**Product**
A palm-sized, ball-shaped cat toy that drives itself about the floor.

**Who needs it and why**
- Owners of indoor cats who are out or busy. The cat needs something that runs, stops and turns without a person.
- It should read as a small creature: one large eye in front, always upright and looking where the toy goes.

**What it must do**
- Dash at 0.5 m/s or more, spin on the spot and change course by itself.
- Turn away from walls and furniture.
- Play for 1.5 hours on a charge, in dashes with pauses, and stop on a timer.
- Stay upright in its own dashes and stops. After a cat knocks it over, get going again without help.
- Start and stop with one button that floor contact or a passing paw doesn't set off.

**Limits**
- Fits in an 80 mm cube.
- 110 g at most, so that a cat can bat it.

**Use and abuse**
- Indoor hard floors, with joints and edges up to 1 mm high.
- A paw pressing down with 20 N anywhere on top.
- Falls of 0.8 m.
- Cat hair and floor dust must not stop the drive or reach the electronics.
- No loose piece that a cat can pull off.

**Must mate with**
- Any USB-C cable, with a plug body up to 12.5 x 7 mm. The port is closed during play.

**Service**
- The battery can be replaced with a screwdriver.

**Making**
- 100,000 a year.
- The maker is a plastics moulder with a hand assembly line. Its moulds take one side slide at most, and its screwdrivers are straight, so every screw needs a clear line to its head.

The designer's answer:

**An eye that stays up**

The first picture is a sealed sphere with a weighted drive inside. It keeps hair out, but the outside turns, so the eye would roll under the toy. The body therefore stands still on wheels and only looks like a ball.

Two driven wheels steer by their difference in speed and let the toy spin. They need a third support. A skid would catch on a 1 mm edge, and a swivelling caster needs room to swing, so I take a plain roller under the nose. It slides sideways in a spin, which I accept.

For the roller's size I take 97 g, or 0.95 N, of which the nose carries 0.43 N. Climbing a 1 mm edge takes 0.43 x √(r² − (r−1)²)/(r−1). A 9 mm roller needs 0.35 N and a 6 mm one 0.48 N. At a friction of 0.8 the tyres give 0.52 x 0.8 = 0.42 N, so it is 9 mm. The base clears the floor by 1.6 mm.

The wheels have a radius of 12 mm and touch the floor 30 mm apart, 10 mm behind the ball's centre. The roller is 8.5 mm ahead of it. The wheels' outer sides are domed to follow the ball, so a toy on its side has no wide flat rim to rest on.

Balance needs weight low down. A 15 g zinc keel about 8 mm above the floor lowers the centre of mass by some 3 mm, to an estimated 25.8 mm up and 8.4 mm ahead of the axle. The nose then lifts at 9.81 x 8.4/25.8 = 3.2 m/s², and the tail under braking at 9.81 x 10.1/25.8 = 3.8 m/s². The motors can do far more, so the controller must ramp every start and stop.

**Two drives in 24 mm**

Between the tyres there are 24.2 mm. Two 15 mm motors end to end would take 30 mm, so they lie crosswise above the axle, one ahead of the other, with pinions on opposite sides. One drive is the other turned half round, and both share every piece.

The motor is a flat brushed can, 16,000 rpm and 0.4 mN m at stall. For 0.5 m/s on a 12 mm wheel I need 400 rpm under load, so about 25:1. A worm does that in one step but can't be driven backward. A 20 N paw shoving the toy would put up to 0.8 x 20 x 12 = 190 mN m on its teeth. Spur gears let the wheel turn. Two stages of 5:1 need a 45-tooth gear of 9 mm pitch radius at module 0.4, and from axle to base floor there are only 8.9 mm. Three stages fit: 9:27, 10:28 and 10:30, together 25.2:1.

At 73% efficiency each wheel has 0.4 x 25.2 x 0.73 = 7.4 mN m at stall. The 1 mm edge asks 0.35 x 12/2 = 2.1. Normally the tyre slips at 0.26 x 0.8 x 12 = 2.5 mN m, but under a paw it grips, so the teeth must take stall: 7.4/6 = 1.2 N on the last mesh, or 1.2/(2.5 x 0.4 x 0.2) = 6 MPa. Acetal carries that easily; the jolt of a sudden shove, which must spin the rotors up, is still to be worked out.

The chassis and covers are acetal too, because the axles run directly in them with 0.08 mm of play. Each cover's bearing ends 15.5 mm from the middle, just beyond the tread's contact at 15. With all 20 N over one wheel, the bearing's root sees 20 x 3.4 = 68 N mm on a section of 12 mm³, or 6 MPa. The same press over the nose bends the roller's 2 mm steel pin to at most 20 x 6.5/4/0.785 = 41 MPa.

Hair goes for axles. A collar inside each hub reaches over the bearing, and each tyre runs in a well, half on the base and half an arch on the cover.

**A ball that opens with three screws**

The eye sits in a slit that runs round the ball between two orange lips. That splits the body into a stack: base, lower shell, lip, core, lip, dome. Snap hooks would be quick to close, but a fall can spring them and the battery must come out again. Three 2 x 20 mm screws from below hold the whole stack. The base's sleeves stop 0.3 mm short of the dome's bosses, so the pull goes through the rims and clamps the pieces between.

All these are moulded in ABS, 1.3 to 1.5 mm thick in the skin. The two lips are one piece used twice. The ports are cut as upright prisms and the charging notch opens at the dome's rim, so none of these moulds needs a slide. The eye is screwed to the core from behind, with a clear path for a straight driver.

The gears and roller are acetal, the tyres TPE, and the port plug pressed silicone. The half-axles are cold-headed bolt steel: at 200,000 a year, forming beats turning a collar out of bar. The keel is die cast.

**Seeing walls, and power**

An infrared emitter and receiver sit behind each of two closed polycarbonate windows. They look level, 10 mm above the floor and 43.5 degrees to either side of ahead. A soft black hood keeps the emitter's light from its neighbour.

The cell is a protected 300 mAh lithium polymer pack. It stands ahead of the gearbox, with the main board level above it and a foam pad between. Motors, cell and sensor board plug into the main board, and no wire crosses a moving joint. The core's deck is an open frame, so it can be lowered over the upright plugs.

The button stands 0.6 mm proud over a switch with 1 mm of travel, so a floor lands on the dome before the switch bottoms. The controller also wants a press of one second.

Assembly runs upward from the base: roller, keel, lower shell, windows, sensor board, finished drive with wheels, lip, core with eye, cell, second lip, port plug, board, dome. For a new cell, three main screws and two board screws come out.

**Against the brief**

- Size: met, 70 mm across and 70.3 high, of 80.
- Mass: met. I budgeted 86 g; the pieces add up to about 97, of 110.
- Speed: met at 3.7 V, 476 rpm or 0.6 m/s at a quarter of stall torque. At 3.3 V it falls to about 0.51, so a low cell is to be tested.
- Spinning: at a friction of 0.3 the roller drags sideways with 0.3 x 0.43 x 18.5 = 2.4 mN m, and the tyres give 0.42 x 15 = 6.3; met on hard floors. Course changes and the timer are the controller's job, to be tested.
- Play time: 1.11 Wh/0.74 W = 1.5 h, with no reserve. It counts on the pauses: non-stop, motors and electronics draw 0.24 A and last 1.25 h, so the motors must rest a fifth of the time; to be tested.
- Staying upright: to be tested; it depends on ramped moves and gentle curves. The weakest lean, toward a front quarter, is atan(6.4/25.8) = 14 degrees.
- Getting going after a knock: to be tested. It can come to rest on its back or on a port, and then depends on the controller jerking the wheels. Whether their torque can tip it has yet to be calculated.
- Walls: to be tested. A thin chair leg dead ahead can pass between the two views; the toy then feels the bump and backs off.
- Edges of 1 mm: the body clears them. The climb has little grip to spare: from a standstill it needs a friction of 0.67. If a slick floor gives less and a run-up doesn't help, the roller must grow; to be tested.
- Paw of 20 N: bearing boss and roller pin hold under a straight press, at about a tenth of their yield stress; a sideways shove, a toe on the button, the covers' plates and the closed shell are to be tested.
- Falls of 0.8 m: 0.76 J, to be tested.
- Button: not shown until the controller's program has the one-second wait. The switch needs 3.5 N, more than the toy's weight, and a fall or passing paw doesn't hold it for a second. A cat that sits on it might.
- Hair and dust: the drive is shielded but not sealed, and hair can reach the roller's pin; to be tested. Dust can get in round the button and the wheel arches; if it settles on the boards, they need a coating.
- Loose pieces: the port plug is tethered. A tyre that is only stretched on could be bitten off, and a cat or a small child could swallow it, so each is moulded onto its hub in a TPE that bonds to ABS, at the cost of a second shot. A bite test is still needed, and it must pull at the whole wheel, as its hub is only pressed onto the axle.
- USB-C: met. A 7 mm body reaches 3.5 mm above and below the port's middle. A notch that ends 3.6 mm above it would leave only 0.1 mm, so it ends at 4 mm and leaves 0.5. Below, a tether 1.1 mm thick would touch the body; at 0.7 mm it leaves 0.3. It is 1.9 mm wide, which gives each strand the section of one of 1.1 x 1.2 mm, but it needs a pull test.
- Battery service, slides and straight drivers: met. Five screws free the cell, no mould needs more than one slide, and every screw has a clear line when it is driven.

One weakness lies outside the brief: the toy doesn't see a stair or a table's edge. It belongs on a level floor. Left alone it can still end up on a stair, where someone may tread on it and fall. A floor sensor would only stop it driving there by itself, as a cat can bat the toy over the edge, so pack and instructions must warn to use it only in a room without stairs, with the door shut. Whether the buyer wants the sensor too is an open question.

I won't release the toy until the wheels and the port plug's tether have held in their pull tests and the warning is printed.

design.py (build123d, millimetres) builds the pieces and their assembly, and ends with product, the parts list, where each made piece names the folder of its shop programs. Its other words: bodies: what moves as one, the first standing still; joins: how the copies of a body hold; joints: a tree, each at 0 in the pose drawn; holds_by: the pair that keeps a setting, or hand, or load; stops: copies that meet at the end of a range; couples: gears, screws, belts and cables; rolls: how it runs on the floor; cables: drawn only; order: each copy with the way it comes from, and how far; show: about six seconds of the product at work; along: threaded on before the wire is fixed; yearly: how many are made in a year; spec: the ratings, loads, sizes and flows of such a product; aside: pushed off its place meanwhile; drives: what moves each axis. Part 1 of 2:

FILE: design.py
"""Rolling ball cat toy: a ball-shaped body on two driven wheels and a nose roller."""

import math
from functools import cache

from build123d import *


# Body pieces have their origin at the ball's centre; their heights are measured from it. The eye looks toward -y.
CENTRE_Z = 35.6
BALL_R = 34.6
SKIN, DOME_SKIN = 1.5, 1.3
INNER_R = BALL_R - SKIN
WALL = 1.2
DRAFT = 0.6
LEAD_IN = 0.3
RIM_LEAN = 2

# Lips: level at the sides and rear, arched in front. Angles are latitudes on the ball.
LIP_R = 35.1
LIP_LEVEL = 9.8
LIP_FRONT = 25.3
LIP_TILT = 38.5
LIP_BLEND = 20
LIP_ROUND = 1.3
LIP_BORE_R = 28.5
LIP_FLANGE = 1.2
SLIT = 2.8
REBATE_R, REBATE_DEEP = 34.05, 1.2

# Seam between lower shell and base: (tilt, angle from its own pole) of each arc, front to rear.
SEAM_FRONT = -55.8
SEAM_ARCS = ((-15, 130.8), (-45, 117.5), (0, 109))
SEAM_BLENDS = (10, -18)
SEAM_LAP = 1.5  # degrees by which the shell's inner half reaches over the base's outer half
BASE_FLAT_Z = -34
CHIN_LATITUDE, CHIN_R, CHIN_PROUD, CHIN_BLEND = -69, 12, 1.1, 6  # a low swell that hides the roller's opening and leads it over an edge

# Crown
CROWN_BLEND_R, CROWN_ANGLE = 20, 15
CROWN_Z = CROWN_BLEND_R + (BALL_R - CROWN_BLEND_R) * math.cos(math.radians(CROWN_ANGLE))
BUTTON_D, BUTTON_PROUD = 5.3, 0.6
BUTTON_FLANGE_D, BUTTON_FLATS, BUTTON_FLANGE_T, BUTTON_RIB = 7, 6.1, 1, 1.2
SLEEVE_LONG = 10
BUTTON_PLAY = 0.25
BUTTON_FLOAT = 0.4  # over the flange, so that the dome never holds the switch down

# Eye: a lens with three steps about an axis that points forward and up.
EYE_R = 32.8
EYE_AHEAD = 0.8  # it stands just proud of the lips, so that the toy rolls off its face
EYE_STEP, EYE_STEPS, EYE_BLEND = 0.6, 3, 1.5
EYE_FIRST, EYE_PITCH, EYE_RISER = 42.9, 4.4, 1.6
EYE_TILT = 38.5
EYE_RIM_TILT, EYE_RIM = 43.5, 61.1
EYE_TOP = 16.8  # half a millimetre under the lip, to clear the gate
EYE_SCREWS = ((-4, 5.5), (4, 5.5))  # x, z: a straight driver passes between the main board's posts and over the core's ring

# Sensor ports
PORT_AZIMUTH, PORT_LATITUDE = 43.5, -54.5
PORT_R, PORT_PROUD, PORT_PLAY = 6.7, 0.4, 0.1
DISH_R, DISH_FLOOR_R, DISH_DEEP, DISH_SHIFT = 4.5, 3.4, 2.6, 1
FLANGE_TOP = -19.2
SENSOR_OUT, SENSOR_PITCH = 14.2, 4.4
INFRARED_SIZE, LENS_D, LENS_HIGH = (3, 1.5, 3.5), 1, 2.5
HOOD_WALL, HOOD_PLATE, HOOD_GRIP, HOOD_SQUEEZE = 0.9, (12, 5.8, 1.5), 0.1, 0.3
STRUTS, STRUT_D = ((-5, -17.3), (5, -17.3)), 2

# Wheels and nose roller
WHEEL_R = 12
AXLE_Y, AXLE_Z = 10, WHEEL_R - CENTRE_Z
TYRE_INSIDE, TYRE_SHOULDER, TYRE_CENTRE = 12.1, 2.9, 13.8
TRACK = 2 * (TYRE_INSIDE + TYRE_SHOULDER)
TYRE_R = TYRE_SHOULDER + math.hypot(WHEEL_R - TYRE_SHOULDER, TRACK / 2 - TYRE_CENTRE)
HUB_R, CAP_R, CAP_X = 10, 4.2, 25.1
TYRE_LAP, TYRE_LIP = 0.2, 0.6  # the tyre is drawn a little into the hub, which is then cut out of it
WHEEL_GAP = 0.6
WELL_ROUND = 0.3  # on the rims of the wheel openings, where the upright wells run out of the ball at a slant
ROLLER_W, ROLLER_ROUND = 5.5, 1.7
ROLLER_Y, ROLLER_D, ROLLER_GAP = -8.5, 9, 0.35
ROLLER_PIN_D, ROLLER_PIN_LONG, ROLLER_BORE = 2, 10, 2.2
ROLLER_RECESS_D, ROLLER_RECESS = 5.2, 0.6
ROLLER_Z = ROLLER_D / 2 - CENTRE_Z

# Wheel wells: a wall on the base round each tyre, and an arch on the gearbox cover over it. Edges are (x, height over the axle)
WALL_EDGE = ((13.6, 5.1), (28, 14.6))
ARCH_EDGE = ((14.8, 5.5), (19.3, 7.8), (26.2, 13.7))
ARCH_R, ARCH_T = WHEEL_R + WHEEL_GAP, 1.1

# Screws: thread-forming pan heads of 2 mm
SCREW_D, HEAD_D, HEAD_HIGH = 2, 3.8, 1.66
SCREW_LONG, CHASSIS_SCREW_LONG, MAIN_SCREW_LONG = 6, 8, 20
PILOT_D, CLEAR_D, BOSS_D, WELL_D = 1.65, 2.4, 4.2, 4.4
TUBE_D, GUIDE_D, GUIDE_BORE = WELL_D + 1.8, BOSS_D + 2.4, BOSS_D + 0.6
MAIN_SCREWS = ((-18.8, -5.3, 8), (18.8, -5.3, 8), (0, 29.4, 0))  # x, y, and the z at which the dome's boss ends
MAIN_PILOTS = (17, 17, 14.3)
MAIN_SEAT = -13.2  # of the heads, from the bosses' ends
MAIN_GAP = 0.3  # left between sleeve and boss, so that the screws' whole pull goes through the rims and clamps shell, lips and core
SENSOR_SCREWS = ((-3.4, -15.8), (3.4, -15.8))
FOOT_U = 9.3

# Gearbox. Its pieces lie with z along the axle, x (u) across and y (w) up, from the axle's middle
MODULE, PRESSURE, SHIFT, BACKLASH = 0.4, 20, 0.3, 0.08
STAGES = ((9, 27), (10, 28), (10, 30))
CENTRES = [MODULE * sum(stage) / 2 for stage in STAGES]
RATIO = math.prod(wheel / pinion for pinion, wheel in STAGES)
SECOND_ANGLE, FIRST_ANGLE, MOTOR_ANGLE = 70, 90.5, -6.5
SECOND = Vector(CENTRES[2], 0).rotate(Axis.Z, SECOND_ANGLE)
FIRST = SECOND + Vector(CENTRES[1], 0).rotate(Axis.Z, FIRST_ANGLE)
MOTOR = FIRST + Vector(CENTRES[0], 0).rotate(Axis.Z, MOTOR_ANGLE)
CASE_OUTLINE = ((9.6, 0), (16.1, 6.5), (16.1, 22.5))
CASE_HALF, CASE_WALL = 10.4, 1.1
COVER_OUT = CASE_HALF + WALL
COVER_SCREWS = ((-14, 7.3), (14, 7.3))
PEGS, PEG_D, PEG_LONG = ((-4.4, 20.4), (9.2, 2.6)), 2, 2.5
SPINE, PLATE = 2.7, 5.6
OUTPUT_FACE, SECOND_FACE, FIRST_FACE, PINION_FACE = (3, 5.5), (6, 7.8), (8.2, 9.9), (7.7, 9.9)
END_PLAY = 0.15
PIN_D, PIN_SEAT_D, PIN_LONG = 1, 1.02, 10
PINS = ((FIRST, 1.1, PLATE, FIRST_FACE), (SECOND, 0.4, SPINE, SECOND_FACE))  # place, foot, top of its boss, face of its wheel
RUNNING_PLAY = 0.08
GEAR_BORE, PIN_BOSS_D = PIN_D + RUNNING_PLAY, 3
AXLE_D, AXLE_INNER_D, AXLE_END_D, COLLAR_D = 3, 2.5, 2.7, 3.8
AXLE_STEP, AXLE_END = 16, 22.4
BEARING_END, BEARING_D, EAR_R = 15.5, 5.2, 4  # the bearing ends beyond the middle of the tread
PRESS = 0.03
MOTOR_D, MOTOR_FLATS, MOTOR_LONG, MOTOR_BOSS_D = 12, 10, 15, 5
SHAFT_D, SHAFT_FLAT = 1, 0.3  # the flat's distance from the axis
PINION_HUB_D, PINION_FOOT = 2.6, PLATE + 0.3
MOTOR_FRONT = MOTOR_LONG - CASE_HALF
TAG_OUT, TAG_LONG = 3.3, 2.2
CLIP_W, CLIP_SIZE, CLIP_SLOT = 19.8, (1.2, 2, 2.2), 1.3
ARMATURE_D, ARMATURE_LONG = 7.6, 8

# Core: its neck is the floor of the slit
CORE_R, NECK_R, NECK_FRONT = 28.35, 29.4, -15
RING_HALF, RING_INSIDE_R, RING_INSIDE_Y, MASK_Y = 3.3, 26.8, 0.4, -24.3
DECK, SPINE_HALF, DECK_WINDOW = (-0.4, 0.8), 11.5, (11, 22)
CELL_SIZE, CELL_PLAY = (32, 6.2, 20.5), (1, 0.8)  # the pack with its protection board; room for its tolerance and for swelling
CELL_Y, CELL_Z = -13, -16.1
PAD_SIZE, PAD_ROUND, PAD_GAP = (12, 6, 5), 1, 3.5  # the pad is drawn unsqueezed, in the middle of its gap
TETHER_POST_Y, TETHER_W, TETHER_T, TETHER_SLACK = 17, 1.9, 0.7, 10  # thin, to pass under the body of a charging plug
STUB_DEEP, PLUG_SQUEEZE = 3.2, 0.4

# Ballast: a keel under the gearbox, which puts the centre of mass 10 under the ball's centre and 1.5 behind it
BALLAST_OUTLINE = ((4, -13), (10.1, -7), (10.1, 6.8), (2.6, 6.8), (2.6, 21.3))
BALLAST_WEB, BALLAST_GAP, ZINC_DRAFT, SHUT_OFF = 1, 0.25, 2, 3.5
BALLAST_CORES, BALLAST_CORE_SIZE = ((-6.7, -1.6), (6.7, -1.6)), (5.5, 1.8, 5)
SENSOR_PEGS, BOARD_PEG_D = ((-5, -8), (5, -8)), 1.5

# Boards
USB_TURN = -30  # the charging port lies to one side of the rear screw
BOARD_Z, BOARD_T = CELL_Z + CELL_SIZE[2] + PAD_GAP, 1
BOARD_TOP = BOARD_Z + BOARD_T
BOARD_SIZE, BOARD_Y, BOARD_TAB, BOARD_CORNER = (29, 45), 3, (14, 29), 7.5
BOARD_HOLE_D = 2.2
BOARD_SCREWS = ((-10.5, -3), tuple(Vector(0, TETHER_POST_Y).rotate(Axis.Z, USB_TURN))[:2])
BOARD_RESTS, BOARD_PEGS, REST_D = ((0, -3), (-13, -18.1), (13, -18.1)), ((12.5, -7.3), (-7.8, 23)), 2.4
SENSOR_Z, SENSOR_T = -23.2, 1.2
SENSOR_OUTLINE = ((4.8, -21.4), (17.3, -9.5), (13.4, -5.6))
USB_SIZE, USB_MOUTH, USB_TONGUE, USB_Y = (8.94, 6.8, 3.16), (8.34, 2.56), (6.69, 0.7), 26.2  # USB Type-C receptacle
USB_Z = BOARD_TOP + USB_SIZE[2] / 2
NOTCH_W, NOTCH_TOP = 15, USB_Z + 4
SCOOP_W, SCOOP_Y, SCOOP_Z = 9, 29.2, BOARD_TOP + USB_SIZE[2] + 0.4
SWITCH_SIZE, SWITCH_HIGH, STEM_D, TRAVEL = (6, 6, 3.5), 5, 3.5, 1  # the stroke is longer than the button is proud, so that a floor lands on the dome first
PLUG_PITCH, SOCKET_DEEP, SOCKET_HIGH, PLUG_HIGH = 1.25, 3.2, 4.2, 5.6
# Sockets on the main board: poles, x, y, turn
SOCKETS = {"left motor": (2, -11.4, 22.3, 90), "right motor": (2, 11.4, 1.5, -90), "cell": (3, 9.8, -16.8, 180), "sensor": (4, 0, -16.8, 180)}
SENSOR_PADS = [(3 - 2 * k, -19.9) for k in range(4)]
LEAD_PITCH, LEAD_D, WIRE_D = 2.54, 0.8, 0.7

UP = (Align.CENTER, Align.CENTER, Align.MIN)
DOWN = (Align.CENTER, Align.CENTER, Align.MAX)
MERIDIAN = Plane((0, 0, 0), x_dir=(0, -1, 0), z_dir=(-1, 0, 0))  # x forward, y up
FAR = 90
NAMES = ("left", "right")


def polar(radius, angle):
    return radius * math.cos(math.radians(angle)), radius * math.sin(math.radians(angle))


def both_sides(half):
    """A closed outline from its right half."""
    return [*half, *((-x, y) for x, y in reversed(half))]


def post(d, z0, z1, draft=DRAFT):
    """A round post or core pin from its root at z0 to its tip at z1, where it is d across."""
    root = d + 2 * abs(z1 - z0) * math.tan(math.radians(draft))
    return Solid.make_cone(root / 2, d / 2, abs(z1 - z0), Plane((0, 0, z0), z_dir=(0, 0, z1 - z0)))


def pilot(z0, z1, d, draft=0.0):
    """A cored hole from its mouth at z0, where it is d across, to z1, with a lead-in."""
    with BuildPart() as hole:
        with BuildSketch(Plane((0, 0, z0), x_dir=(1, 0, 0), z_dir=(0, z0 - z1, 0))):
            deep = abs(z1 - z0)
            Polygon((0, 0), (d / 2 + LEAD_IN, 0), (d / 2, LEAD_IN), (d / 2 - (deep - LEAD_IN) * math.tan(math.radians(draft)), deep), (0, deep), align=None)
        revolve(axis=Axis.Z)
    return hole.solid()


def screw_hole(z0, z1):
    return pilot(z0, z1, PILOT_D, DRAFT)


def ball(radius):
    return Solid.make_sphere(radius).rotate(Axis.Z, 90)


def course(front, arcs, blends):
    """A closed line of tangent arcs on the ball, as turns about axes through its centre, from the front meridian round to it again."""
    poles = [Vector(0, *reversed(polar(1, tilt))) for tilt, _ in arcs]
    cos = lambda angle: math.cos(math.radians(angle))

    def touch(k, centre):
        along, across = polar(1, arcs[k][1])
        return poles[k] * along + (centre - poles[k] * centre.dot(poles[k])).normalized() * across

    axes, points = [poles[0]], [MERIDIAN.from_local_coords(polar(1, front))]
    for k, blend in enumerate(blends):
        a, b, p, q = poles[k], poles[k + 1], cos(arcs[k][1] - blend), cos(arcs[k + 1][1] - blend)
        flat = (a * (p - q * a.dot(b)) + b * (q - p * a.dot(b))) / (1 - a.dot(b) ** 2)
        centre = flat + Vector(math.sqrt(1 - flat.length**2), 0, 0)
        axes += [centre, b]
        points += [touch(k, centre), touch(k + 1, centre)]
    points.append(touch(len(arcs) - 1, Vector(0, 1, 0)))
    half = []
    for axis, p, q in zip(axes, points, points[1:]):
        p, q = p - axis * p.dot(axis), q - axis * q.dot(axis)
        turn = math.degrees(math.atan2(p.cross(q).dot(axis), p.dot(q)))
        half.append((axis * math.copysign(1, turn), abs(turn)))
    back = [(Vector(-axis.X, axis.Y, axis.Z), turn) for axis, turn in reversed(half[1:-1])]
    return half[0], [(half[0][0], 2 * half[0][1]), *half[1:-1], (half[-1][0], 2 * half[-1][1]), *back]


def led_round(profile, line, lift=0):
    """The skin that a profile in the front meridian leaves, raised by lift degrees and led round the ball along a course."""
    (axis, turn), turns = line
    profile = (MERIDIAN * profile.rotate(Axis.Z, lift)).rotate(Axis((0, 0, 0), axis), -turn)
    skin = []
    for axis, turn in turns:
        about = Axis((0, 0, 0), axis)
        skin += [Face.revolve(edge, turn, about) for edge in profile.edges()]
        profile = profile.rotate(about, turn)
    return Shell(skin)


def belt(section, line, lift=0):
    return Solid(led_round(section.face(), line, lift)).fix()


def rim_line(latitude, radius=BALL_R, out=3, within=4):
    """The ends of a line across the skin at that latitude, which leans a little from square."""
    spot, way = Vector(polar(radius, latitude)), Vector(polar(1, latitude + RIM_LEAN))
    return spot + way * out, spot - way * within


def seam_cut(side):
    """A narrow belt above (1) or below (-1) the lapped seam between lower shell and base."""
    tip = SEAM_FRONT - SEAM_LAP
    lap = [*rim_line(SEAM_FRONT, within=SKIN / 2), rim_line(tip, within=SKIN / 2)[1], rim_line(tip)[1]]
    with BuildSketch() as section:
        Polygon(*[*lap, *reversed(rim_line(SEAM_FRONT + 3 * side))][::-side], align=None)
    return belt(section.sketch, SEAM_LINE)


def cone_about(tilt, angle, radius):
    """All that lies within a circle on a ball of that radius; the circle's axis rises by tilt from forward."""
    with BuildPart() as cone:
        with BuildSketch(MERIDIAN):
            outer, inner = rim_line(tilt + angle, radius, FAR - radius, radius - 8)
            Polygon(polar(2, tilt), polar(2 * FAR, tilt), outer, inner, align=None)
        revolve(axis=Axis((0, 0, 0), MERIDIAN.from_local_coords(polar(1, tilt))))
    return cone.part


def keep_end(builder, end):
    """Keeps the lowest (0) or highest (-1) of the solids that a cut has left."""
    add(builder.solids().sort_by(Axis.Z)[end], mode=Mode.REPLACE)


LIP_LINE = course(LIP_FRONT, ((LIP_TILT, 90 - LIP_FRONT + LIP_TILT), (0, 90 - LIP_LEVEL)), (LIP_BLEND,))
SEAM_LINE = course(SEAM_FRONT, SEAM_ARCS, SEAM_BLENDS)
LIP_LIFT = LIP_FRONT - LIP_LEVEL
SHELL_EDGE = Vector(polar(BALL_R, LIP_LEVEL))
REBATE = Vector(polar(REBATE_R, LIP_LEVEL - REBATE_DEEP))
FLIP = Rot(0, 180, 0)
PORTS = [Rot(0, 0, side * PORT_AZIMUTH) for side in (-1, 1)]
PORT_AXIS = Plane((0, 0, 0), x_dir=(1, 0, 0), z_dir=MERIDIAN.from_local_coords(polar(1, PORT_LATITUDE)))
PORT_PLANE = math.sqrt(BALL_R**2 - PORT_R**2)
USB_SIDE = Rot(0, 0, USB_TURN)


@cache
def lip_seat():
    """The cut that gives dome and lower shell their chamfered rims."""
    with BuildSketch() as section:
        Polygon(SHELL_EDGE * 3 - REBATE * 2, REBATE, (31, REBATE.Y), (31, 3.5), (37, 3.5), align=None)
    return belt(section.sketch, LIP_LINE, LIP_LIFT)


def port_prism(grow=0.0, longer=0.0):
    """The upright prism through a port's rim, so that the port needs no slide."""
    with BuildPart() as prism:
        with BuildSketch(Plane.XY.offset(-FAR / 2)):
            with Locations((0, -polar(PORT_PLANE, PORT_LATITUDE)[0])):
                Ellipse(PORT_R + grow, -polar(PORT_R, PORT_LATITUDE)[1] + grow + longer)
        extrude(amount=FAR / 2 - 16)
    return prism.part


@cache
def make_lip():
    land = (math.sqrt(INNER_R**2 - REBATE.Y**2), REBATE.Y)
    with BuildSketch() as section:
        with BuildLine():
            foot = (math.sqrt(LIP_R**2 - (SLIT / 2) ** 2), SLIT / 2)
            RadiusArc(foot, polar(LIP_R, LIP_LEVEL), -LIP_R)
            Polyline(polar(LIP_R, LIP_LEVEL), SHELL_EDGE, REBATE, land, (land[0] - 0.9, SLIT / 2 + LIP_FLANGE), (LIP_BORE_R, SLIT / 2 + LIP_FLANGE), (LIP_BORE_R + 0.05, SLIT / 2), foot)
        make_face()
        fillet(section.vertices().sort_by_distance(foot)[0], LIP_ROUND)
        fillet(section.vertices().sort_by_distance(polar(LIP_R, LIP_LEVEL))[0], 0.35)
        fillet(section.vertices().sort_by_distance((land[0] - 0.9, SLIT / 2 + LIP_FLANGE))[0], 0.7)
    with BuildPart() as lip:
        add(belt(section.sketch, LIP_LINE, LIP_LIFT))
        with Locations(MAIN_SCREWS[-1]):
            Cylinder(GUIDE_BORE / 2, 2 * SHELL_EDGE.Y, mode=Mode.SUBTRACT)
    return lip.part


def crowned(inset):
    """The ball's upper half with its gently flattened crown, less inset all over."""
    with BuildPart() as body:
        with BuildSketch(Plane.YZ):
            with BuildLine():
                start = polar(BALL_R - inset, 90 - CROWN_ANGLE)
                flat = (polar(BALL_R - CROWN_BLEND_R, 90 - CROWN_ANGLE)[0], CROWN_Z - inset)
                RadiusArc((BALL_R - inset, 0), start, inset - BALL_R)
                RadiusArc(start, flat, inset - CROWN_BLEND_R)
                Polyline(flat, (0, CROWN_Z - inset), (0, 0), (BALL_R - inset, 0))
            make_face()
        revolve(axis=Axis.Z)
    return body.part


def usb_notch(inset=0.0, start=USB_Y):
    """The relief for a USB Type-C plug, 12.5 x 7, with room round it"""
    with BuildPart() as notch:
        with BuildSketch(Plane.XZ.offset(-start)) as outline:
            with Locations((0, 2)):
                Trapezoid(NOTCH_W + 0.8 - 2 * inset, NOTCH_TOP - 2 - inset, 88, align=(Align.CENTER, Align.MIN))
            fillet(outline.vertices().group_by(Axis.Y)[-1], 2 - inset)
        extrude(amount=-12)
    return notch.part


def nail_scoop(wall=0.0):
    """The hollow over the charging port, in which a fingernail gets behind the plug's flap"""
    with BuildPart() as scoop:
        with BuildSketch(Plane((0, SCOOP_Y - wall, SCOOP_Z))):
            RectangleRounded(SCOOP_W + 2 * wall, 10, 0.8 + wall, align=(Align.CENTER, Align.MIN))
        extrude(amount=10, taper=-1)
    return scoop.part


@cache
def make_dome():
    roof = CROWN_Z - DOME_SKIN
    with BuildPart() as fittings:
        for x, y, z in MAIN_SCREWS:
            with Locations((x, y)):
                add(post(BOSS_D, BALL_R, z))
            with BuildSketch(Plane((x, y, z + 7), x_dir=(x, y, 0), z_dir=(0, 0, 1))):
                Rectangle(13, 0.9, align=(Align.MIN, Align.CENTER))
            extrude(amount=BALL_R, taper=-DRAFT)
        add(post(BUTTON_FLANGE_D + BUTTON_PLAY + 2.2, BALL_R, roof - SLEEVE_LONG))
        add(post(BUTTON_FLANGE_D + BUTTON_PLAY, roof - SLEEVE_LONG, roof + 1), mode=Mode.SUBTRACT)
        add(USB_SIDE * (nail_scoop(WALL) - usb_notch(start=SCOOP_Y)))
        add(crowned(DOME_SKIN / 2), mode=Mode.INTERSECT)
    with BuildPart() as dome:
        add(crowned(0))
        add(crowned(DOME_SKIN), mode=Mode.SUBTRACT)
        add(lip_seat(), mode=Mode.SUBTRACT)
        keep_end(dome, -1)
        add(USB_SIDE * usb_notch(), mode=Mode.SUBTRACT)
        add(fittings.part)
        add(USB_SIDE * nail_scoop(), mode=Mode.SUBTRACT)
        add(pilot(roof, BALL_R, BUTTON_D + BUTTON_PLAY), mode=Mode.SUBTRACT)
        for place, deep in zip(MAIN_SCREWS, MAIN_PILOTS):
            with Locations(place):
                add(screw_hole(0, deep), mode=Mode.SUBTRACT)
    return dome.part


def main_tube(grow=0.0):
    """The well for a main screw's head, and above it the slim sleeve that carries the screw up to the dome's boss"""
    return [post(TUBE_D + grow, -FAR / 2, MAIN_SEAT + WALL), post(BOSS_D + grow, MAIN_SEAT, -MAIN_GAP)]


@cache
def make_lower_shell():
    with BuildPart() as shell:
        add(ball(BALL_R))
        add(ball(INNER_R), mode=Mode.SUBTRACT)
        add(FLIP * lip_seat(), mode=Mode.SUBTRACT)
        keep_end(shell, 0)
        add(seam_cut(-1), mode=Mode.SUBTRACT)
        keep_end(shell, -1)
        with Locations(*PORTS):
            add(port_prism(), mode=Mode.SUBTRACT)
        # The rim's inner edge is eased where it passes the base's tubes and bosses
        with Locations(*MAIN_SCREWS):
            add(main_tube(0.3), mode=Mode.SUBTRACT)
        with Locations(*SENSOR_SCREWS):
            add(post(BOSS_D + 0.3, -BALL_R, SENSOR_Z), mode=Mode.SUBTRACT)
    return shell.part


def wheel_way(wall=0.0):
    """The upright well of the wheel on +x, which widens upward; with a wall, its outside, which narrows"""
    with BuildPart() as way:
        with BuildSketch(Plane((0, AXLE_Y, AXLE_Z)), mode=Mode.PRIVATE) as plan:
            with Locations((TYRE_CENTRE, 0)):
                Circle(TYRE_R + WHEEL_GAP + wall)
            with Locations((TYRE_INSIDE - WHEEL_GAP - wall, 0)):
                Rectangle(FAR, FAR, align=(Align.MIN, Align.CENTER), mode=Mode.INTERSECT)
            fillet(plan.vertices().group_by(Axis.X)[0], 1.5 + wall)
        draft = DRAFT if wall else -DRAFT
        extrude(plan.sketch, amount=WHEEL_R + 4, taper=draft)
        extrude(plan.sketch, amount=-WHEEL_R, taper=-draft)
    return way.part


def roller_way(wall=0.0):
    """The opening for the nose roller, up to the top of its pin; with a wall, its frame"""
    with BuildPart() as way:
        with BuildSketch(Plane((0, ROLLER_Y, ROLLER_TOP))):
            RectangleRounded(ROLLER_W + 2 * (ROLLER_GAP + wall), ROLLER_D + 2 * (ROLLER_GAP + wall), 0.5 + wall)
        extrude(amount=-5, taper=-DRAFT if wall else DRAFT)
    return way.part


FEET = [(0, AXLE_Y + side * FOOT_U) for side in (-1, 1)]
FOOT_TOP = AXLE_Z - BALLAST_WEB
ROLLER_TOP = ROLLER_Z + ROLLER_PIN_D / 2
ROLLER_ROOF = ROLLER_Z + ROLLER_D / 2 + ROLLER_GAP


def chinned_ball():
    with BuildPart() as body:
        with BuildSketch(Plane((0, 0, 0), x_dir=MERIDIAN.from_local_coords(polar(1, CHIN_LATITUDE)), z_dir=MERIDIAN.z_dir)) as section:
            Circle(BALL_R)
            with Locations((BALL_R + CHIN_PROUD - CHIN_R, 0)):
                Circle(CHIN_R)
            split(bisect_by=Plane.XZ)
            fillet(section.vertices().sort_by(Axis.Y)[0], CHIN_BLEND)
        revolve(axis=Axis((0, 0, 0), MERIDIAN.from_local_coords(polar(1, CHIN_LATITUDE))))
    return body.part


@cache
def make_base():
    with BuildPart() as well:
        add(wheel_way(WALL))
        with BuildSketch(Plane.XZ.offset(-AXLE_Y)):
            with Locations((0, AXLE_Z)):
                Polygon((0, WALL_EDGE[0][1]), *WALL_EDGE, (WALL_EDGE[1][0], FAR), (0, FAR), align=None)
        extrude(amount=BALL_R, both=True, mode=Mode.SUBTRACT)
        # The inner wall is a V-shaped cradle, which leads the gearbox onto its screw holes.
        with BuildSketch(Plane((0, AXLE_Y, AXLE_Z), x_dir=(0, 1, 0), z_dir=(1, 0, 0))):
            add(case_outline())
            Circle(EAR_R + 0.2)
        extrude(amount=COVER_OUT + 0.2, mode=Mode.SUBTRACT)
    with BuildPart() as fittings:
        add([well.part, mirror(well.part, Plane.YZ, mode=Mode.PRIVATE)])
        with Locations(*MAIN_SCREWS):
            add(main_tube())
        with Locations(*FEET):
            add(post(TUBE_D, -BALL_R, FOOT_TOP))
        with Locations(*SENSOR_SCREWS):
            add(post(BOSS_D, -BALL_R, SENSOR_Z))
        # The roller's frame, the bed of its pin, and a wall that shuts the front of its tunnel in the ballast
        add(roller_way(1))
        with BuildSketch(Plane((0, ROLLER_Y, ROLLER_TOP))):
            RectangleRounded(ROLLER_PIN_LONG + 2.3, ROLLER_PIN_D + 2.1, 1)
        extrude(amount=-5, taper=-DRAFT)
        with BuildSketch(Plane((0, ROLLER_Y - ROLLER_D / 2 - ROLLER_GAP - 0.1, ROLLER_ROOF + 0.5))):
            Rectangle(2 * SENSOR_SCREWS[1][0], 1, align=(Align.CENTER, Align.MAX))
        extrude(amount=-8, taper=-DRAFT)
        add(ball(BALL_R - SKIN / 3), mode=Mode.INTERSECT)
    with BuildPart() as room:
        add(ball(INNER_R))
        split(bisect_by=Plane.XY.offset(BASE_FLAT_Z + SKIN))
    with BuildPart() as base:
        add(chinned_ball())
        split(bisect_by=Plane.XY.offset(BASE_FLAT_Z))
        add(room.part, mode=Mode.SUBTRACT)
        add(seam_cut(1), mode=Mode.SUBTRACT)
        keep_end(base, 0)
        add(split(fittings.part, Plane.XY.offset(BASE_FLAT_Z + SKIN / 2), mode=Mode.PRIVATE))
        add([wheel_way(), mirror(wheel_way(), Plane.YZ, mode=Mode.PRIVATE)], mode=Mode.SUBTRACT)
        fillet(base.edges(Select.NEW).filter_by(lambda edge: (edge @ 0.5).length > BALL_R - 0.1), WELL_ROUND)
        add(roller_way(), mode=Mode.SUBTRACT)
        with Locations(*PORTS):
            add(port_prism(), mode=Mode.SUBTRACT)
        with Locations(*MAIN_SCREWS):
            add([post(WELL_D, -FAR / 2, MAIN_SEAT), post(CLEAR_D - 0.1, MAIN_SEAT, 0)], mode=Mode.SUBTRACT)
        with Locations(*FEET):
            add([post(WELL_D, -BALL_R, FOOT_TOP - WALL), post(CLEAR_D, FOOT_TOP - WALL, FOOT_TOP)], mode=Mode.SUBTRACT)
        with Locations(*SENSOR_SCREWS):
            add(screw_hole(SENSOR_Z, SENSOR_Z + SENSOR_T - SCREW_LONG - 0.7), mode=Mode.SUBTRACT)
        with BuildSketch(Plane.YZ):
            with Locations((ROLLER_Y, ROLLER_Z - ROLLER_PIN_D / 2)):
                SlotOverall(2 * ROLLER_PIN_D, ROLLER_PIN_D + 0.08, rotation=90, align=(Align.MIN, Align.CENTER))
        extrude(amount=ROLLER_PIN_LONG / 2 + 0.2, both=True, mode=Mode.SUBTRACT)
        # The skin is eased where it passes the heads of the rear cover screws
        for side in (-1, 1):
            with Locations((side * COVER_OUT, AXLE_Y + COVER_SCREWS[1][0], AXLE_Z + COVER_SCREWS[1][1])):
                Sphere(HEAD_D / 2 + 0.5, mode=Mode.SUBTRACT)
    return base.part


def round_pocket(x0, x1, radius):
    """A drafted pocket under the axle, for what turns there."""
    with BuildPart() as pocket:
        with BuildSketch(Plane(((x0 + x1) / 2, AXLE_Y, AXLE_Z))):
            Rectangle(abs(x1 - x0), 3 * radius)
        extrude(amount=-radius - 1, taper=SHUT_OFF)
        with Locations((0, AXLE_Y, AXLE_Z)):
            Cylinder(radius, FAR, rotation=(0, 90, 0), mode=Mode.INTERSECT)
    return pocket.part


def ballast_pockets():
    """Room for the two output gears, and for the chassis's bearing between them."""
    gear_r = MODULE * (STAGES[2][1] / 2 + 1 - SHIFT) + 0.4
    return [*(round_pocket(side * (OUTPUT_FACE[0] - 0.7), side * (OUTPUT_FACE[1] + 0.8), gear_r) for side in (-1, 1)), round_pocket(-SPINE - 1, SPINE + 1, BEARING_D / 2)]


@cache
def make_ballast():
    """The chassis screws clamp it between base and gearbox. Its nose shuts the roller's pin in and takes the roller's load"""
    with BuildPart() as ballast:
        with BuildSketch(Plane.XY.offset(AXLE_Z)) as plan:
            Polygon(*both_sides(BALLAST_OUTLINE), align=None)
            fillet(plan.vertices(), 1)
        extrude(amount=BASE_FLAT_Z + SKIN + BALLAST_GAP - AXLE_Z, taper=ZINC_DRAFT)
        add(ball(INNER_R - BALLAST_GAP), mode=Mode.INTERSECT)
        roller_back = ROLLER_Y + ROLLER_D / 2 + ROLLER_GAP
        for wide, back, top in ((FAR, roller_back + 1.3, ROLLER_TOP + 0.05), (ROLLER_W + 2 * ROLLER_GAP, roller_back, ROLLER_ROOF)):
            with BuildSketch(Plane((0, back, top))):
                RectangleRounded(wide, 15, 0.5, align=(Align.CENTER, Align.MAX))
            extrude(amount=-8, taper=-ZINC_DRAFT, mode=Mode.SUBTRACT)
        with Locations(*FEET):
            add([post(TUBE_D + BALLAST_GAP, -BALL_R, FOOT_TOP, ZINC_DRAFT), post(CLEAR_D, FOOT_TOP, AXLE_Z, ZINC_DRAFT)], mode=Mode.SUBTRACT)
        add(ballast_pockets(), mode=Mode.SUBTRACT)
        with BuildSketch(Plane.XY.offset(AXLE_Z)):
            with Locations(*BALLAST_CORES):
                SlotOverall(*BALLAST_CORE_SIZE[:2], rotation=90)
        extrude(amount=-BALLAST_CORE_SIZE[2], taper=ZINC_DRAFT, mode=Mode.SUBTRACT)
        with Locations(*SENSOR_PEGS):
            add(post(BOARD_PEG_D - 0.2, AXLE_Z, SENSOR_Z + SENSOR_T + 0.6, ZINC_DRAFT))
    return ballast.part


def eye_outline():
    """The two cones between which the eye lies."""
    rim_r = EYE_R - EYE_STEPS * EYE_STEP
    return cone_about(EYE_RIM_TILT, EYE_RIM, rim_r) & cone_about(LIP_TILT - 90, 90 - LIP_TILT + EYE_TOP, rim_r)


def eye_dome(inset, stepped):
    with BuildPart() as dome:
        with BuildSketch(MERIDIAN) as section:
            with BuildLine():
                radius, start = EYE_R - inset, 0
                for k in range(EYE_STEPS if stepped else 1):
                    crest = EYE_FIRST + k * EYE_PITCH - (0 if stepped else 1)
                    drop, run = (EYE_STEP, EYE_RISER) if stepped else (EYE_STEPS * EYE_STEP, (EYE_STEPS - 1) * EYE_PITCH + EYE_RISER)
                    RadiusArc(polar(radius, EYE_TILT + start), polar(radius, EYE_TILT + crest), -radius)
                    Line(polar(radius, EYE_TILT + crest), polar(radius - drop, EYE_TILT + crest + run))
                    radius, start = radius - drop, crest + run
                RadiusArc(polar(radius, EYE_TILT + start), polar(radius, EYE_TILT + 80), -radius)
                Polyline(polar(radius, EYE_TILT + 80), (0, 0), polar(EYE_R - inset, EYE_TILT))
            make_face()
            if stepped:
                fillet(section.vertices().sort_by(Axis.X)[2:-1], EYE_BLEND)
        revolve(axis=Axis((0, 0, 0), MERIDIAN.from_local_coords(polar(1, EYE_TILT))))
    return dome.part.translate((0, -EYE_AHEAD, 0))


@cache
def make_eye():
    back = Plane.XZ.offset(-MASK_Y)
    with BuildPart() as hollow:
        with BuildSketch(Plane.XZ.offset(15)) as lens:
            with BuildLine():
                ThreePointArc((-19.5, 0.5), (0, 7.1), (19.5, 0.5))
                ThreePointArc((19.5, 0.5), (0, -7), (-19.5, 0.5))
            make_face()
            fillet(lens.vertices(), 1)
        extrude(amount=20, taper=DRAFT)
        add(eye_dome(SKIN, False), mode=Mode.INTERSECT)
    with BuildPart() as bosses:
        with Locations(back), Locations(*EYE_SCREWS):
            add(post(BOSS_D - 0.2, 10, 0))
        add(eye_dome(SKIN / 2, False), mode=Mode.INTERSECT)
    with BuildPart() as eye:
        add(eye_dome(0, True))
        add(eye_outline(), mode=Mode.INTERSECT)
        add(ball(CORE_R + 0.1), mode=Mode.SUBTRACT)
        add(hollow.part, mode=Mode.SUBTRACT)
        add(bosses.part)
        with Locations(back), Locations(*EYE_SCREWS):
            add(screw_hole(0, 6.2), mode=Mode.SUBTRACT)
    return eye.part


@cache
def make_core():
    deck_low, deck_top = DECK
    long, thick, _ = CELL_SIZE
    with BuildPart() as core:
        add(ball(CORE_R))
        # The ring is low behind, where it passes the gearbox, and rises in front to mask the opening.
        with BuildSketch(Plane.YZ):
            rise = RING_HALF + (-17.5 - MASK_Y) * math.tan(math.radians(LIP_TILT))
            Polygon((CORE_R + 1, 0.7 - RING_HALF), (CORE_R + 1, RING_HALF), (-17.5, RING_HALF), (MASK_Y + 0.1, rise), (MASK_Y, 0), (MASK_Y + 0.1, -rise), (-17.5, -RING_HALF), align=None)
        extrude(amount=CORE_R + 1, both=True, mode=Mode.INTERSECT)
        with BuildSketch():
            Circle(NECK_R)
            split(bisect_by=Plane.XZ.offset(-NECK_FRONT), keep=Keep.BOTTOM)
        extrude(amount=SLIT / 2, both=True)
        for face, way in ((deck_top, 1), (deck_low, -1)):
            with BuildSketch(Plane.XY.offset(face)) as inside:
                with Locations((0, RING_INSIDE_Y)):
                    Circle(RING_INSIDE_R)
                split(bisect_by=Plane.XZ.offset(-MASK_Y - WALL), keep=Keep.BOTTOM)
            extrude(amount=10 * way, taper=-DRAFT, mode=Mode.SUBTRACT)
        # The deck is an open frame: the core is lowered over the plugs, which stand on their leads in the front and side windows.
        with BuildSketch() as windows:
            with Locations((0, RING_INSIDE_Y)):
                Circle(RING_INSIDE_R)
            split(bisect_by=Plane.XZ.offset(-MASK_Y - WALL), keep=Keep.BOTTOM)
            with Locations((0, CELL_Y)):
                Rectangle(FAR, thick + 2 * WALL, mode=Mode.SUBTRACT)
                Rectangle(2 * SPINE_HALF, FAR, align=(Align.CENTER, Align.MIN), mode=Mode.SUBTRACT)
            for x, y, _ in MAIN_SCREWS[:2]:
                with Locations((x, y)):
                    Circle(GUIDE_D / 2, mode=Mode.SUBTRACT)
                    with Locations((x / 4, -GUIDE_D / 2)):
                        Rectangle(abs(x) / 2 + GUIDE_D, GUIDE_D, mode=Mode.SUBTRACT)
            offset(amount=-1, kind=Kind.INTERSECTION)
            offset(amount=1)
            with Locations((0, AXLE_Y + 2)):
                RectangleRounded(*DECK_WINDOW, 3)
        extrude(amount=1, both=True, mode=Mode.SUBTRACT)
        # Cell well
        well = (long + CELL_PLAY[0], thick + CELL_PLAY[1])
        with BuildSketch(Plane((0, CELL_Y, deck_top))):
            RectangleRounded(well[0] + 2.5, well[1] + 2.5, 1.6)
        extrude(amount=deck_low - deck_top)
        with BuildSketch(Plane((0, CELL_Y, deck_low))):
            RectangleRounded(well[0] + 2.5, well[1] + 2.5, 1.6)
        extrude(amount=CELL_Z - 1.1 - deck_low, taper=DRAFT)
        with BuildSketch(Plane((0, CELL_Y, CELL_Z))):
            RectangleRounded(*well, 0.4)
        extrude(amount=BOARD_Z - CELL_Z, taper=-DRAFT, mode=Mode.SUBTRACT)
        # Posts, rests and pegs of the main board; the post by the charging port also anchors the plug's tether.
        with Locations(*BOARD_SCREWS):
            add(post(BOSS_D, deck_low, BOARD_Z))
            add(screw_hole(BOARD_Z, deck_top), mode=Mode.SUBTRACT)
        with Locations(*BOARD_RESTS, *BOARD_PEGS):
            add(post(REST_D, deck_low, BOARD_Z))
        with Locations(*BOARD_PEGS):
            add(post(BOARD_PEG_D - 0.3, BOARD_Z, BOARD_TOP + 0.6, 3))
        # Guides, in which the base's sleeves and the dome's bosses meet
        for x, y, z in MAIN_SCREWS:
            with Locations((x, y)):
                add(post(GUIDE_D, -SLIT / 2, z + SLIT / 2))
                add([pilot(z + SLIT / 2, 0, GUIDE_BORE, DRAFT), pilot(-SLIT / 2, 0, GUIDE_BORE)], mode=Mode.SUBTRACT)
        with Locations(MAIN_SCREWS[-1]):
            for face, way in ((SLIT / 2, 1), (-SLIT / 2, -1)):
                add(post(GUIDE_BORE + 2 * LEAD_IN, face + way * RING_HALF, face), mode=Mode.SUBTRACT)
        # Slots for the eye's screws
        with BuildSketch(Plane.XZ.offset(-MASK_Y + 1)):
            with Locations(*EYE_SCREWS):
                Circle(CLEAR_D / 2)
                Trapezoid(CLEAR_D + 0.6, 5, 90 - math.degrees(math.atan(0.3 / 5)), rotation=180, align=(Align.CENTER, Align.MAX))
        extrude(amount=-3.5, mode=Mode.SUBTRACT)
    return core.part


SENSORS = [(side * SENSOR_PITCH / 2, -SENSOR_OUT) for side in (-1, 1)]
DISH_FLOOR = BALL_R - DISH_DEEP
HOOD_SEAT = PORT_AXIS.offset(DISH_FLOOR - WALL)
STRUT_TOP = SENSOR_Z - HOOD_PLATE[2] + HOOD_SQUEEZE


@cache
def make_bezel():
    """A closed window, dyed orange and clear to infrared, through which its sensor looks ahead along the floor."""
    rim = math.sqrt(BALL_R**2 - DISH_R**2)
    ring_mid = (DISH_R + PORT_R) / 2
    with BuildPart() as flange:
        add(port_prism(0.25, 1))
        add(ball(INNER_R), mode=Mode.INTERSECT)
        add(ball(INNER_R - WALL), mode=Mode.SUBTRACT)
        split(bisect_by=Plane.XY.offset(FLANGE_TOP), keep=Keep.BOTTOM)
    with BuildPart() as struts:  # they take a knock past the lenses to the sensor board
        with Locations(*STRUTS):
            add(post(STRUT_D, -BALL_R, STRUT_TOP))
        add(ball(INNER_R - 0.4), mode=Mode.INTERSECT)
    with BuildPart() as bezel:
        with BuildSketch(Plane((0, 0, 0), x_dir=-PORT_AXIS.y_dir, z_dir=-PORT_AXIS.x_dir)):
            with BuildLine():
                crest = (ring_mid, math.sqrt((BALL_R + PORT_PROUD) ** 2 - ring_mid**2))
                ThreePointArc((DISH_R - 0.2, rim - 0.05), crest, (PORT_R + 0.1, PORT_PLANE - 0.2))
                inner = math.sqrt((INNER_R - 0.5) ** 2 - 9**2)
                Polyline((PORT_R + 0.1, PORT_PLANE - 0.2), (9, PORT_PLANE - 1), (9, inner))
                RadiusArc((9, inner), (0, INNER_R - 0.5), -(INNER_R - 0.5))
                Polyline((0, INNER_R - 0.5), (0, rim - 0.05), (DISH_R - 0.2, rim - 0.05))
            make_face()
        revolve(axis=Axis((0, 0, 0), PORT_AXIS.z_dir))
        add(port_prism(-PORT_PLAY), mode=Mode.INTERSECT)
        add([flange.part, struts.part])
        with BuildSketch(PORT_AXIS.offset(INNER_R - 0.2)):
            with Locations((0, DISH_SHIFT / 2)):
                Circle(DISH_R + 0.9)
        with BuildSketch(HOOD_SEAT):
            with Locations((0, DISH_SHIFT + 0.8)):
                Circle(DISH_FLOOR_R + 1)
        loft()
        # The dish leans up, so that its lower wall leaves the mould.
        over = 1 + 0.6 / (rim - DISH_FLOOR)
        with BuildSketch(PORT_AXIS.offset(DISH_FLOOR)):
            with Locations((0, DISH_SHIFT)):
                Circle(DISH_FLOOR_R)
        with BuildSketch(PORT_AXIS.offset(rim + 0.6)):
            with Locations((0, DISH_SHIFT * (1 - over))):
                Circle(DISH_FLOOR_R + (DISH_R - DISH_FLOOR_R) * over)
        loft(mode=Mode.SUBTRACT)
    return bezel.part


@cache
def make_hood():
    """Its fins keep the emitter's light from the receiver. The sensor board squeezes its plate onto the bezel's struts, which holds the bezel down"""
    wide, thick, high = INFRARED_SIZE
    back = Plane((0, -SENSOR_OUT + thick / 2 + HOOD_WALL, SENSOR_Z))
    forward = (Align.CENTER, Align.MAX)
    with BuildPart() as hood:
        for size, deep in ((HOOD_PLATE[:2], HOOD_PLATE[2]), ((SENSOR_PITCH + wide + 2 * HOOD_WALL, HOOD_WALL + thick + 1), high + 0.5), ((SENSOR_PITCH, HOOD_PLATE[1]), high + 0.5)):
            with BuildSketch(back):
                RectangleRounded(*size, 0.4, align=forward)
            extrude(amount=-deep, taper=DRAFT)
        split(bisect_by=HOOD_SEAT, keep=Keep.BOTTOM)
        with Locations(*SENSORS):
            with Locations((0, 0, SENSOR_Z)):
                Box(wide - HOOD_GRIP, thick, HOOD_PLATE[2], align=DOWN, mode=Mode.SUBTRACT)
            with Locations((0, thick / 2, SENSOR_Z - HOOD_PLATE[2])):
                Box(wide - HOOD_GRIP, HOOD_PLATE[1], high, align=(*forward, Align.MAX), mode=Mode.SUBTRACT)
    return hood.part


@cache
def make_roller():
    with BuildPart() as roller:
        Cylinder(ROLLER_D / 2, ROLLER_W)
        fillet(roller.edges().filter_by(GeomType.CIRCLE), ROLLER_ROUND)
        # A recess in each side sinks the gate's mark
        for side in (-1, 1):
            floor = side * (ROLLER_W / 2 - ROLLER_RECESS)
            add([post(ROLLER_RECESS_D, side * ROLLER_W / 2, floor, 5), pilot(floor, 0, ROLLER_BORE)], mode=Mode.SUBTRACT)
    return roller.part


@cache
def make_button():
    flange = CROWN_Z - DOME_SKIN - BUTTON_FLOAT
    foot = BOARD_TOP + SWITCH_HIGH
    with BuildPart() as button:
        with BuildSketch(Plane.XZ):
            with BuildLine():
                edge = (BUTTON_D / 2, CROWN_Z)
                TangentArc((0, CROWN_Z + BUTTON_PROUD), edge, tangent=(1, 0))
                Polyline(edge, (BUTTON_D / 2, flange), (BUTTON_FLANGE_D / 2, flange), (BUTTON_FLANGE_D / 2, flange - BUTTON_FLANGE_T), (0, flange - BUTTON_FLANGE_T), (0, CROWN_Z + BUTTON_PROUD))
            make_face()
        revolve(axis=Axis.Z)
        Box(BUTTON_FLATS, FAR, 2 * FAR, mode=Mode.INTERSECT)
        # The cross-ribbed stem runs in the dome's sleeve and carries the lamp's light up
        with BuildPart() as stem:
            with BuildSketch(Plane.XZ):
                guide = CROWN_Z - DOME_SKIN - SLEEVE_LONG
                Polygon((0, foot), (STEM_D / 2, foot), (BUTTON_FLANGE_D / 2 - 0.09, guide), (BUTTON_FLANGE_D / 2, flange - BUTTON_FLANGE_T), (0, flange - BUTTON_FLANGE_T), align=None)
            revolve(axis=Axis.Z)
            with BuildSketch(Plane.XY.offset(flange - BUTTON_FLANGE_T)):
                with PolarLocations(0, 2, 45, 180):
                    Rectangle(BUTTON_FLANGE_D + 1, BUTTON_RIB + 0.15)
            extrude(amount=foot - flange, taper=DRAFT, mode=Mode.INTERSECT)
    return button.part


@cache
def make_tyre():
    """Moulded onto the hub as a second shot, in a TPE that bonds to ABS"""
    with BuildPart() as tyre:
        with BuildSketch(Plane.XZ) as section:
            with Locations((0, TYRE_CENTRE)):
                Circle(TYRE_R)
            with Locations((CAP_R - TYRE_LAP, TYRE_INSIDE)):
                Rectangle(FAR, FAR, align=Align.MIN, mode=Mode.INTERSECT)
            fillet(section.vertices().sort_by_distance((WHEEL_R, TYRE_INSIDE))[0], TYRE_SHOULDER)
            fillet(section.vertices().sort_by(Axis.Y)[-1], 0.4)
            with BuildSketch(mode=Mode.SUBTRACT):
                with Locations((0, TYRE_CENTRE)):
                    Circle(HUB_R - TYRE_LAP)
                    Rectangle(FAR, FAR, align=(Align.CENTER, Align.MIN), mode=Mode.INTERSECT)
                    Rectangle(2 * (HUB_R - TYRE_LIP), 4, align=(Align.CENTER, Align.MAX))
        revolve(axis=Axis.Z)
        add(make_hub(), mode=Mode.SUBTRACT)
    return tyre.part


@cache
def make_hub():
    with BuildPart() as hub:
        with BuildSketch(Plane.XZ) as section:
            with Locations((0, TYRE_CENTRE)):
                Circle(HUB_R)
                Circle(HUB_R - SKIN, mode=Mode.SUBTRACT)
                Rectangle(FAR, FAR, align=Align.MIN, mode=Mode.INTERSECT)
            Polygon((0, 22), (CAP_R + 0.05, 22), (CAP_R, CAP_X), (CAP_R - 1.3, CAP_X), (CAP_R - 2, CAP_X - 1), (0, CAP_X - 1), align=None)
            fillet(section.vertices().sort_by_distance((CAP_R, CAP_X))[0], 0.4)
            # The boss ends in a collar over the cover's bearing, which keeps hair off the axle
            bore, mouth = BEARING_D / 2 + 0.3, TYRE_INSIDE + 0.3
            Polygon((0, AXLE_STEP), (bore, AXLE_STEP), (bore + 0.05, mouth), (bore + 0.95, mouth), (bore + 1.05, 22.5), (0, 22.5), align=None)
        revolve(axis=Axis.Z)
        add(pilot(AXLE_STEP, AXLE_END, AXLE_END_D - PRESS), mode=Mode.SUBTRACT)
    return hub.part


def gear_teeth(teeth):
    """Involute teeth, one of them on +x. Pinions are shifted outward and wheels inward, so that the few teeth of a pinion aren't undercut."""
    shift = SHIFT if teeth < 17 else -SHIFT
    pitch, pressure = MODULE * teeth / 2, math.radians(PRESSURE)
    base = pitch * math.cos(pressure)
    tip, root = pitch + MODULE * (1 + shift), pitch - MODULE * (1.25 - shift)
    involute = lambda angle: math.tan(angle) - angle
    thick = MODULE * (math.pi / 2 + 2 * shift * math.tan(pressure)) - BACKLASH / 2
    half = lambda r: math.degrees(thick / 2 / pitch + involute(pressure) - involute(math.acos(min(base / r, 1))))
    radii = (max(base, root), 0.6 * max(base, root) + 0.4 * tip, tip)
    with BuildSketch() as outline:
        with BuildLine():
            for k in range(teeth):
                at, gap = 360 * k / teeth, 360 / teeth
                for side in (-1, 1):
                    ThreePointArc(*(polar(r, at + side * half(r)) for r in radii))
                    if base > root:
                        Line(polar(root, at + side * half(root)), polar(base, at + side * half(base)))
                RadiusArc(polar(tip, at - half(tip)), polar(tip, at + half(tip)), -tip)
                RadiusArc(polar(root, at + half(root)), polar(root, at + gap - half(root)), -root)
        make_face()
    return outline.sketch


def toothed(teeth, z0, z1):
    return Solid.extrude(gear_teeth(teeth).face().translate((0, 0, z0)), (0, 0, z1 - z0))


def cluster(wheel, pinion, start, face):
    """A wheel on a pinion, free on its pin"""
    with BuildPart() as gear:
        add(toothed(pinion, start + END_PLAY, face[0]))
        add(toothed(wheel, *face))
        add(pilot(start + END_PLAY, face[1], GEAR_BORE), mode=Mode.SUBTRACT)
    return gear.part


@cache
def make_first_cluster():
    return cluster(STAGES[0][1], STAGES[1][0], PLATE, FIRST_FACE)


@cache
def make_second_cluster():
    return cluster(STAGES[1][1], STAGES[2][0], SPINE, SECOND_FACE)


@cache
def make_pinion():
    """The shaft's flat drives it. Between motor and cover its hub leaves it no room to slide out of mesh"""
    top = PINION_FACE[1]
    with BuildPart() as pinion:
        add(toothed(STAGES[0][0], *PINION_FACE))
        add(post(PINION_HUB_D, PINION_FACE[0], PINION_FOOT))
        add(pilot(PINION_FOOT, top, SHAFT_D - PRESS), mode=Mode.SUBTRACT)
        with Locations((SHAFT_FLAT, 0, top)):
            Box(0.5, SHAFT_D, top - PINION_FOOT - 2 * LEAD_IN, align=(Align.MIN, Align.CENTER, Align.MAX))
    return pinion.part


@cache
def make_output_gear():
    low, high = OUTPUT_FACE
    with BuildPart() as gear:
        add(toothed(STAGES[2][1], low, high))
        for face, way in ((low, 1), (high, -1)):
            with BuildSketch(Plane.XY.offset(face)):
                Circle(4.3)
                Circle(2.4, mode=Mode.SUBTRACT)
            extrude(amount=0.6 * way, mode=Mode.SUBTRACT)
        add(post(AXLE_INNER_D + 1.6, low, SPINE + END_PLAY))
        add(pilot(high, SPINE, AXLE_INNER_D - PRESS), mode=Mode.SUBTRACT)
    return gear.part


def axle_profile():
    collar = CASE_HALF - END_PLAY
    inner, r, end = AXLE_INNER_D / 2, AXLE_D / 2, AXLE_END_D / 2
    return [(0, END_PLAY), (inner - 0.2, END_PLAY), (inner, END_PLAY + LEAD_IN), (inner, OUTPUT_FACE[1]), (COLLAR_D / 2, OUTPUT_FACE[1]), (COLLAR_D / 2, collar), (r, collar),
            (r, AXLE_STEP), (end, AXLE_STEP + 0.3), (end, AXLE_END - LEAD_IN), (end - 0.2, AXLE_END), (0, AXLE_END)]

@cache
def make_axle():
    """Knurls that stand 0.1 proud bite into the output gear, which stops on the collar, and into the hub, which stops on the end.
    That end is stepped down, so that its knurl passes the cover's bearing"""
    with BuildPart() as axle:
        with BuildSketch(Plane.XZ):
            Polygon(*axle_profile(), align=None)
        revolve(axis=Axis.Z)
    return axle.part


def case_outline(inset=0.0):
    with BuildSketch() as outline:
        Polygon(*both_sides(CASE_OUTLINE), align=None)
        fillet(outline.vertices().group_by(Axis.Y)[-1], 7)
        fillet(outline.vertices().filter_by_position(Axis.Y, CASE_OUTLINE[1][1] - 1, CASE_OUTLINE[1][1] + 1), 3)
        if inset:
            offset(amount=-inset, kind=Kind.INTERSECTION)
    return outline.sketch


def motor_outline(grow=0.0):
    with BuildSketch() as outline:
        Circle(MOTOR_D / 2 + grow)
        Rectangle(MOTOR_FLATS + 2 * grow, 2 * MOTOR_D, mode=Mode.INTERSECT)
    return outline.sketch


@cache
def make_chassis():
    """A web with a gear room on each side and a cradle for each motor; the same after half a turn about y"""
    flat = MOTOR.X - MOTOR_FLATS / 2 - 1.3
    with BuildPart() as fittings:
        with BuildSketch(mode=Mode.PRIVATE) as cradle:
            with Locations(MOTOR):
                add(motor_outline(1.3))
            with Locations((flat, MOTOR.Y)):
                Rectangle(14, 10, align=Align.MIN)
        extrude(cradle.sketch, amount=PLATE, taper=DRAFT)
        extrude(cradle.sketch, amount=-CASE_HALF, taper=DRAFT)
        # The cradle is eased where the second cluster's pinion passes it.
        with Locations(SECOND):
            add(post(MODULE * (STAGES[2][0] + 4), CASE_HALF, SPINE), mode=Mode.SUBTRACT)
        for x, y in COVER_SCREWS:
            with BuildSketch():
                with Locations((x, y)):
                    Circle(BOSS_D / 2)
                    Rectangle(BOSS_D, 4, rotation=45 * math.copysign(1, x), align=(Align.CENTER, Align.MAX))
                    with Locations((0, 1)):
                        Rectangle(5, BOSS_D + 2, rotation=90 - math.copysign(90, x), align=(Align.MIN, Align.CENTER))
            extrude(amount=CASE_HALF, taper=DRAFT)
        with Locations(*PEGS):
            add(post(PEG_D + 1.8, 0, CASE_HALF))
        for spot, _, top, _ in PINS:
            with Locations(spot):
                add(post(PIN_BOSS_D, 0, top))
        extrude(case_outline(CASE_WALL / 2), amount=CASE_HALF, both=True, mode=Mode.INTERSECT)
    turns = (Rot(0, 0, 0), FLIP)
    with BuildPart() as chassis:
        extrude(case_outline(), amount=CASE_HALF, both=True, taper=DRAFT)
        with BuildSketch(Plane.XY.offset(WALL / 2), mode=Mode.PRIVATE) as inside:
            add(case_outline(CASE_WALL + 0.15))
            Rectangle(14, 4)
        room = extrude(inside.sketch, amount=CASE_HALF, taper=-DRAFT, mode=Mode.PRIVATE)
        with Locations(*turns):
            add(room, mode=Mode.SUBTRACT)
            add(fittings.part)
            add(post(AXLE_INNER_D + 2.2, 0, SPINE))
        with BuildSketch():
            with GridLocations(2 * FOOT_U, 0, 2, 1):
                Rectangle(BOSS_D + 0.4, 8.5, align=(Align.CENTER, Align.MIN))
        extrude(amount=BOSS_D / 2, both=True)
        with Locations(*turns):
            with Locations(Plane((MOTOR.X, MOTOR.Y, MOTOR_FRONT))):
                add(Solid.extrude_taper(motor_outline(0.05).face(), (0, 0, -MOTOR_LONG - 1), -DRAFT), mode=Mode.SUBTRACT)
                add(pilot(0, 2, MOTOR_BOSS_D + 0.1), mode=Mode.SUBTRACT)
            add(pilot(SPINE, 0, AXLE_INNER_D + RUNNING_PLAY), mode=Mode.SUBTRACT)
            for spot, foot, top, _ in PINS:
                with Locations(spot):
                    add(pilot(top, foot, PIN_SEAT_D), mode=Mode.SUBTRACT)
            with Locations(*COVER_SCREWS):
                add(screw_hole(CASE_HALF, 1.5), mode=Mode.SUBTRACT)
            with Locations(*PEGS):
                add(pilot(CASE_HALF, CASE_HALF - 2 * PEG_LONG, PEG_D + 0.08, DRAFT), mode=Mode.SUBTRACT)
        add(foot_pilots(), mode=Mode.SUBTRACT)
    return chassis.part


def foot_pilots():
    return [Pos(side * FOOT_U, 0, 0) * Rot(-90, 0, 0) * screw_hole(0, CHASSIS_SCREW_LONG - WALL - BALLAST_WEB + 0.8) for side in (-1, 1)]


@cache
def make_cover():
    with BuildPart() as arch:
        with BuildSketch(Plane.XZ):
            long = ARCH_EDGE[-1][0] - COVER_OUT
            lean = long * math.tan(math.radians(DRAFT))
            with Locations((ARCH_R, COVER_OUT)):
                Polygon((0, 0), (ARCH_T, 0), (ARCH_T - lean, long), (lean, long), align=None)
        revolve(axis=Axis.Z, revolution_arc=180)
        with BuildSketch(Plane((0, 0, 0), x_dir=(0, 0, 1), z_dir=(-1, 0, 0))):
            Polygon((0, ARCH_EDGE[0][1]), *ARCH_EDGE, (0, ARCH_EDGE[-1][1]), align=None)
        extrude(amount=2 * ARCH_R, both=True, mode=Mode.INTERSECT)
    with BuildPart() as cover:
        with BuildSketch(Plane.XY.offset(CASE_HALF)):
            add(case_outline(0.1))
            Circle(EAR_R)
            with Locations((-MOTOR.X, MOTOR.Y)):
                SlotOverall(2 * TAG_OUT + 2.2, MOTOR_BOSS_D - 0.4, mode=Mode.SUBTRACT)
            with Locations(*COVER_SCREWS):
                Circle(CLEAR_D / 2 - 0.05, mode=Mode.SUBTRACT)
        extrude(amount=WALL)
        add([arch.part, post(BEARING_D, COVER_OUT, BEARING_END)])
        add(pilot(CASE_HALF, BEARING_END, AXLE_D + RUNNING_PLAY), mode=Mode.SUBTRACT)
        # A fork over the motor's tags grips its two wires, relieves their solder joints and holds the plug upright.
        with Locations((-MOTOR.X, CLIP_W, COVER_OUT)), GridLocations(CLIP_SLOT + CLIP_SIZE[0], 0, 2, 1):
            Box(*CLIP_SIZE, align=UP)
        # Blind seats shut the gear pins in; their bosses set the gears' end play.
        with Locations(FIRST):
            add(post(2.4, COVER_OUT, COVER_OUT + 0.6))
        for spot, foot, _, face in PINS:
            with Locations(spot):
                add(post(PIN_BOSS_D, CASE_HALF, face[1] + END_PLAY))
                add(pilot(face[1] + END_PLAY, foot + PIN_LONG + 2 * END_PLAY, PIN_SEAT_D), mode=Mode.SUBTRACT)
        with Locations(*PEGS):
            add(post(PEG_D - 0.04, CASE_HALF, CASE_HALF - PEG_LONG))
        chamfer(cover.edges().group_by(Axis.Z)[0], LEAD_IN)
    return cover.part


STUB_END = Plane((0, USB_Y + USB_SIZE[1] / 2 - STUB_DEEP, USB_Z), x_dir=(1, 0, 0), z_dir=(0, 1, 0))


def stub_hollow():
    with BuildPart() as hollow:
        with BuildSketch(STUB_END):
            RectangleRounded(USB_TONGUE[0] + 0.3, USB_TONGUE[1] + 0.4, 0.3)
        extrude(amount=STUB_DEEP - 1, taper=1)
    return hollow.part
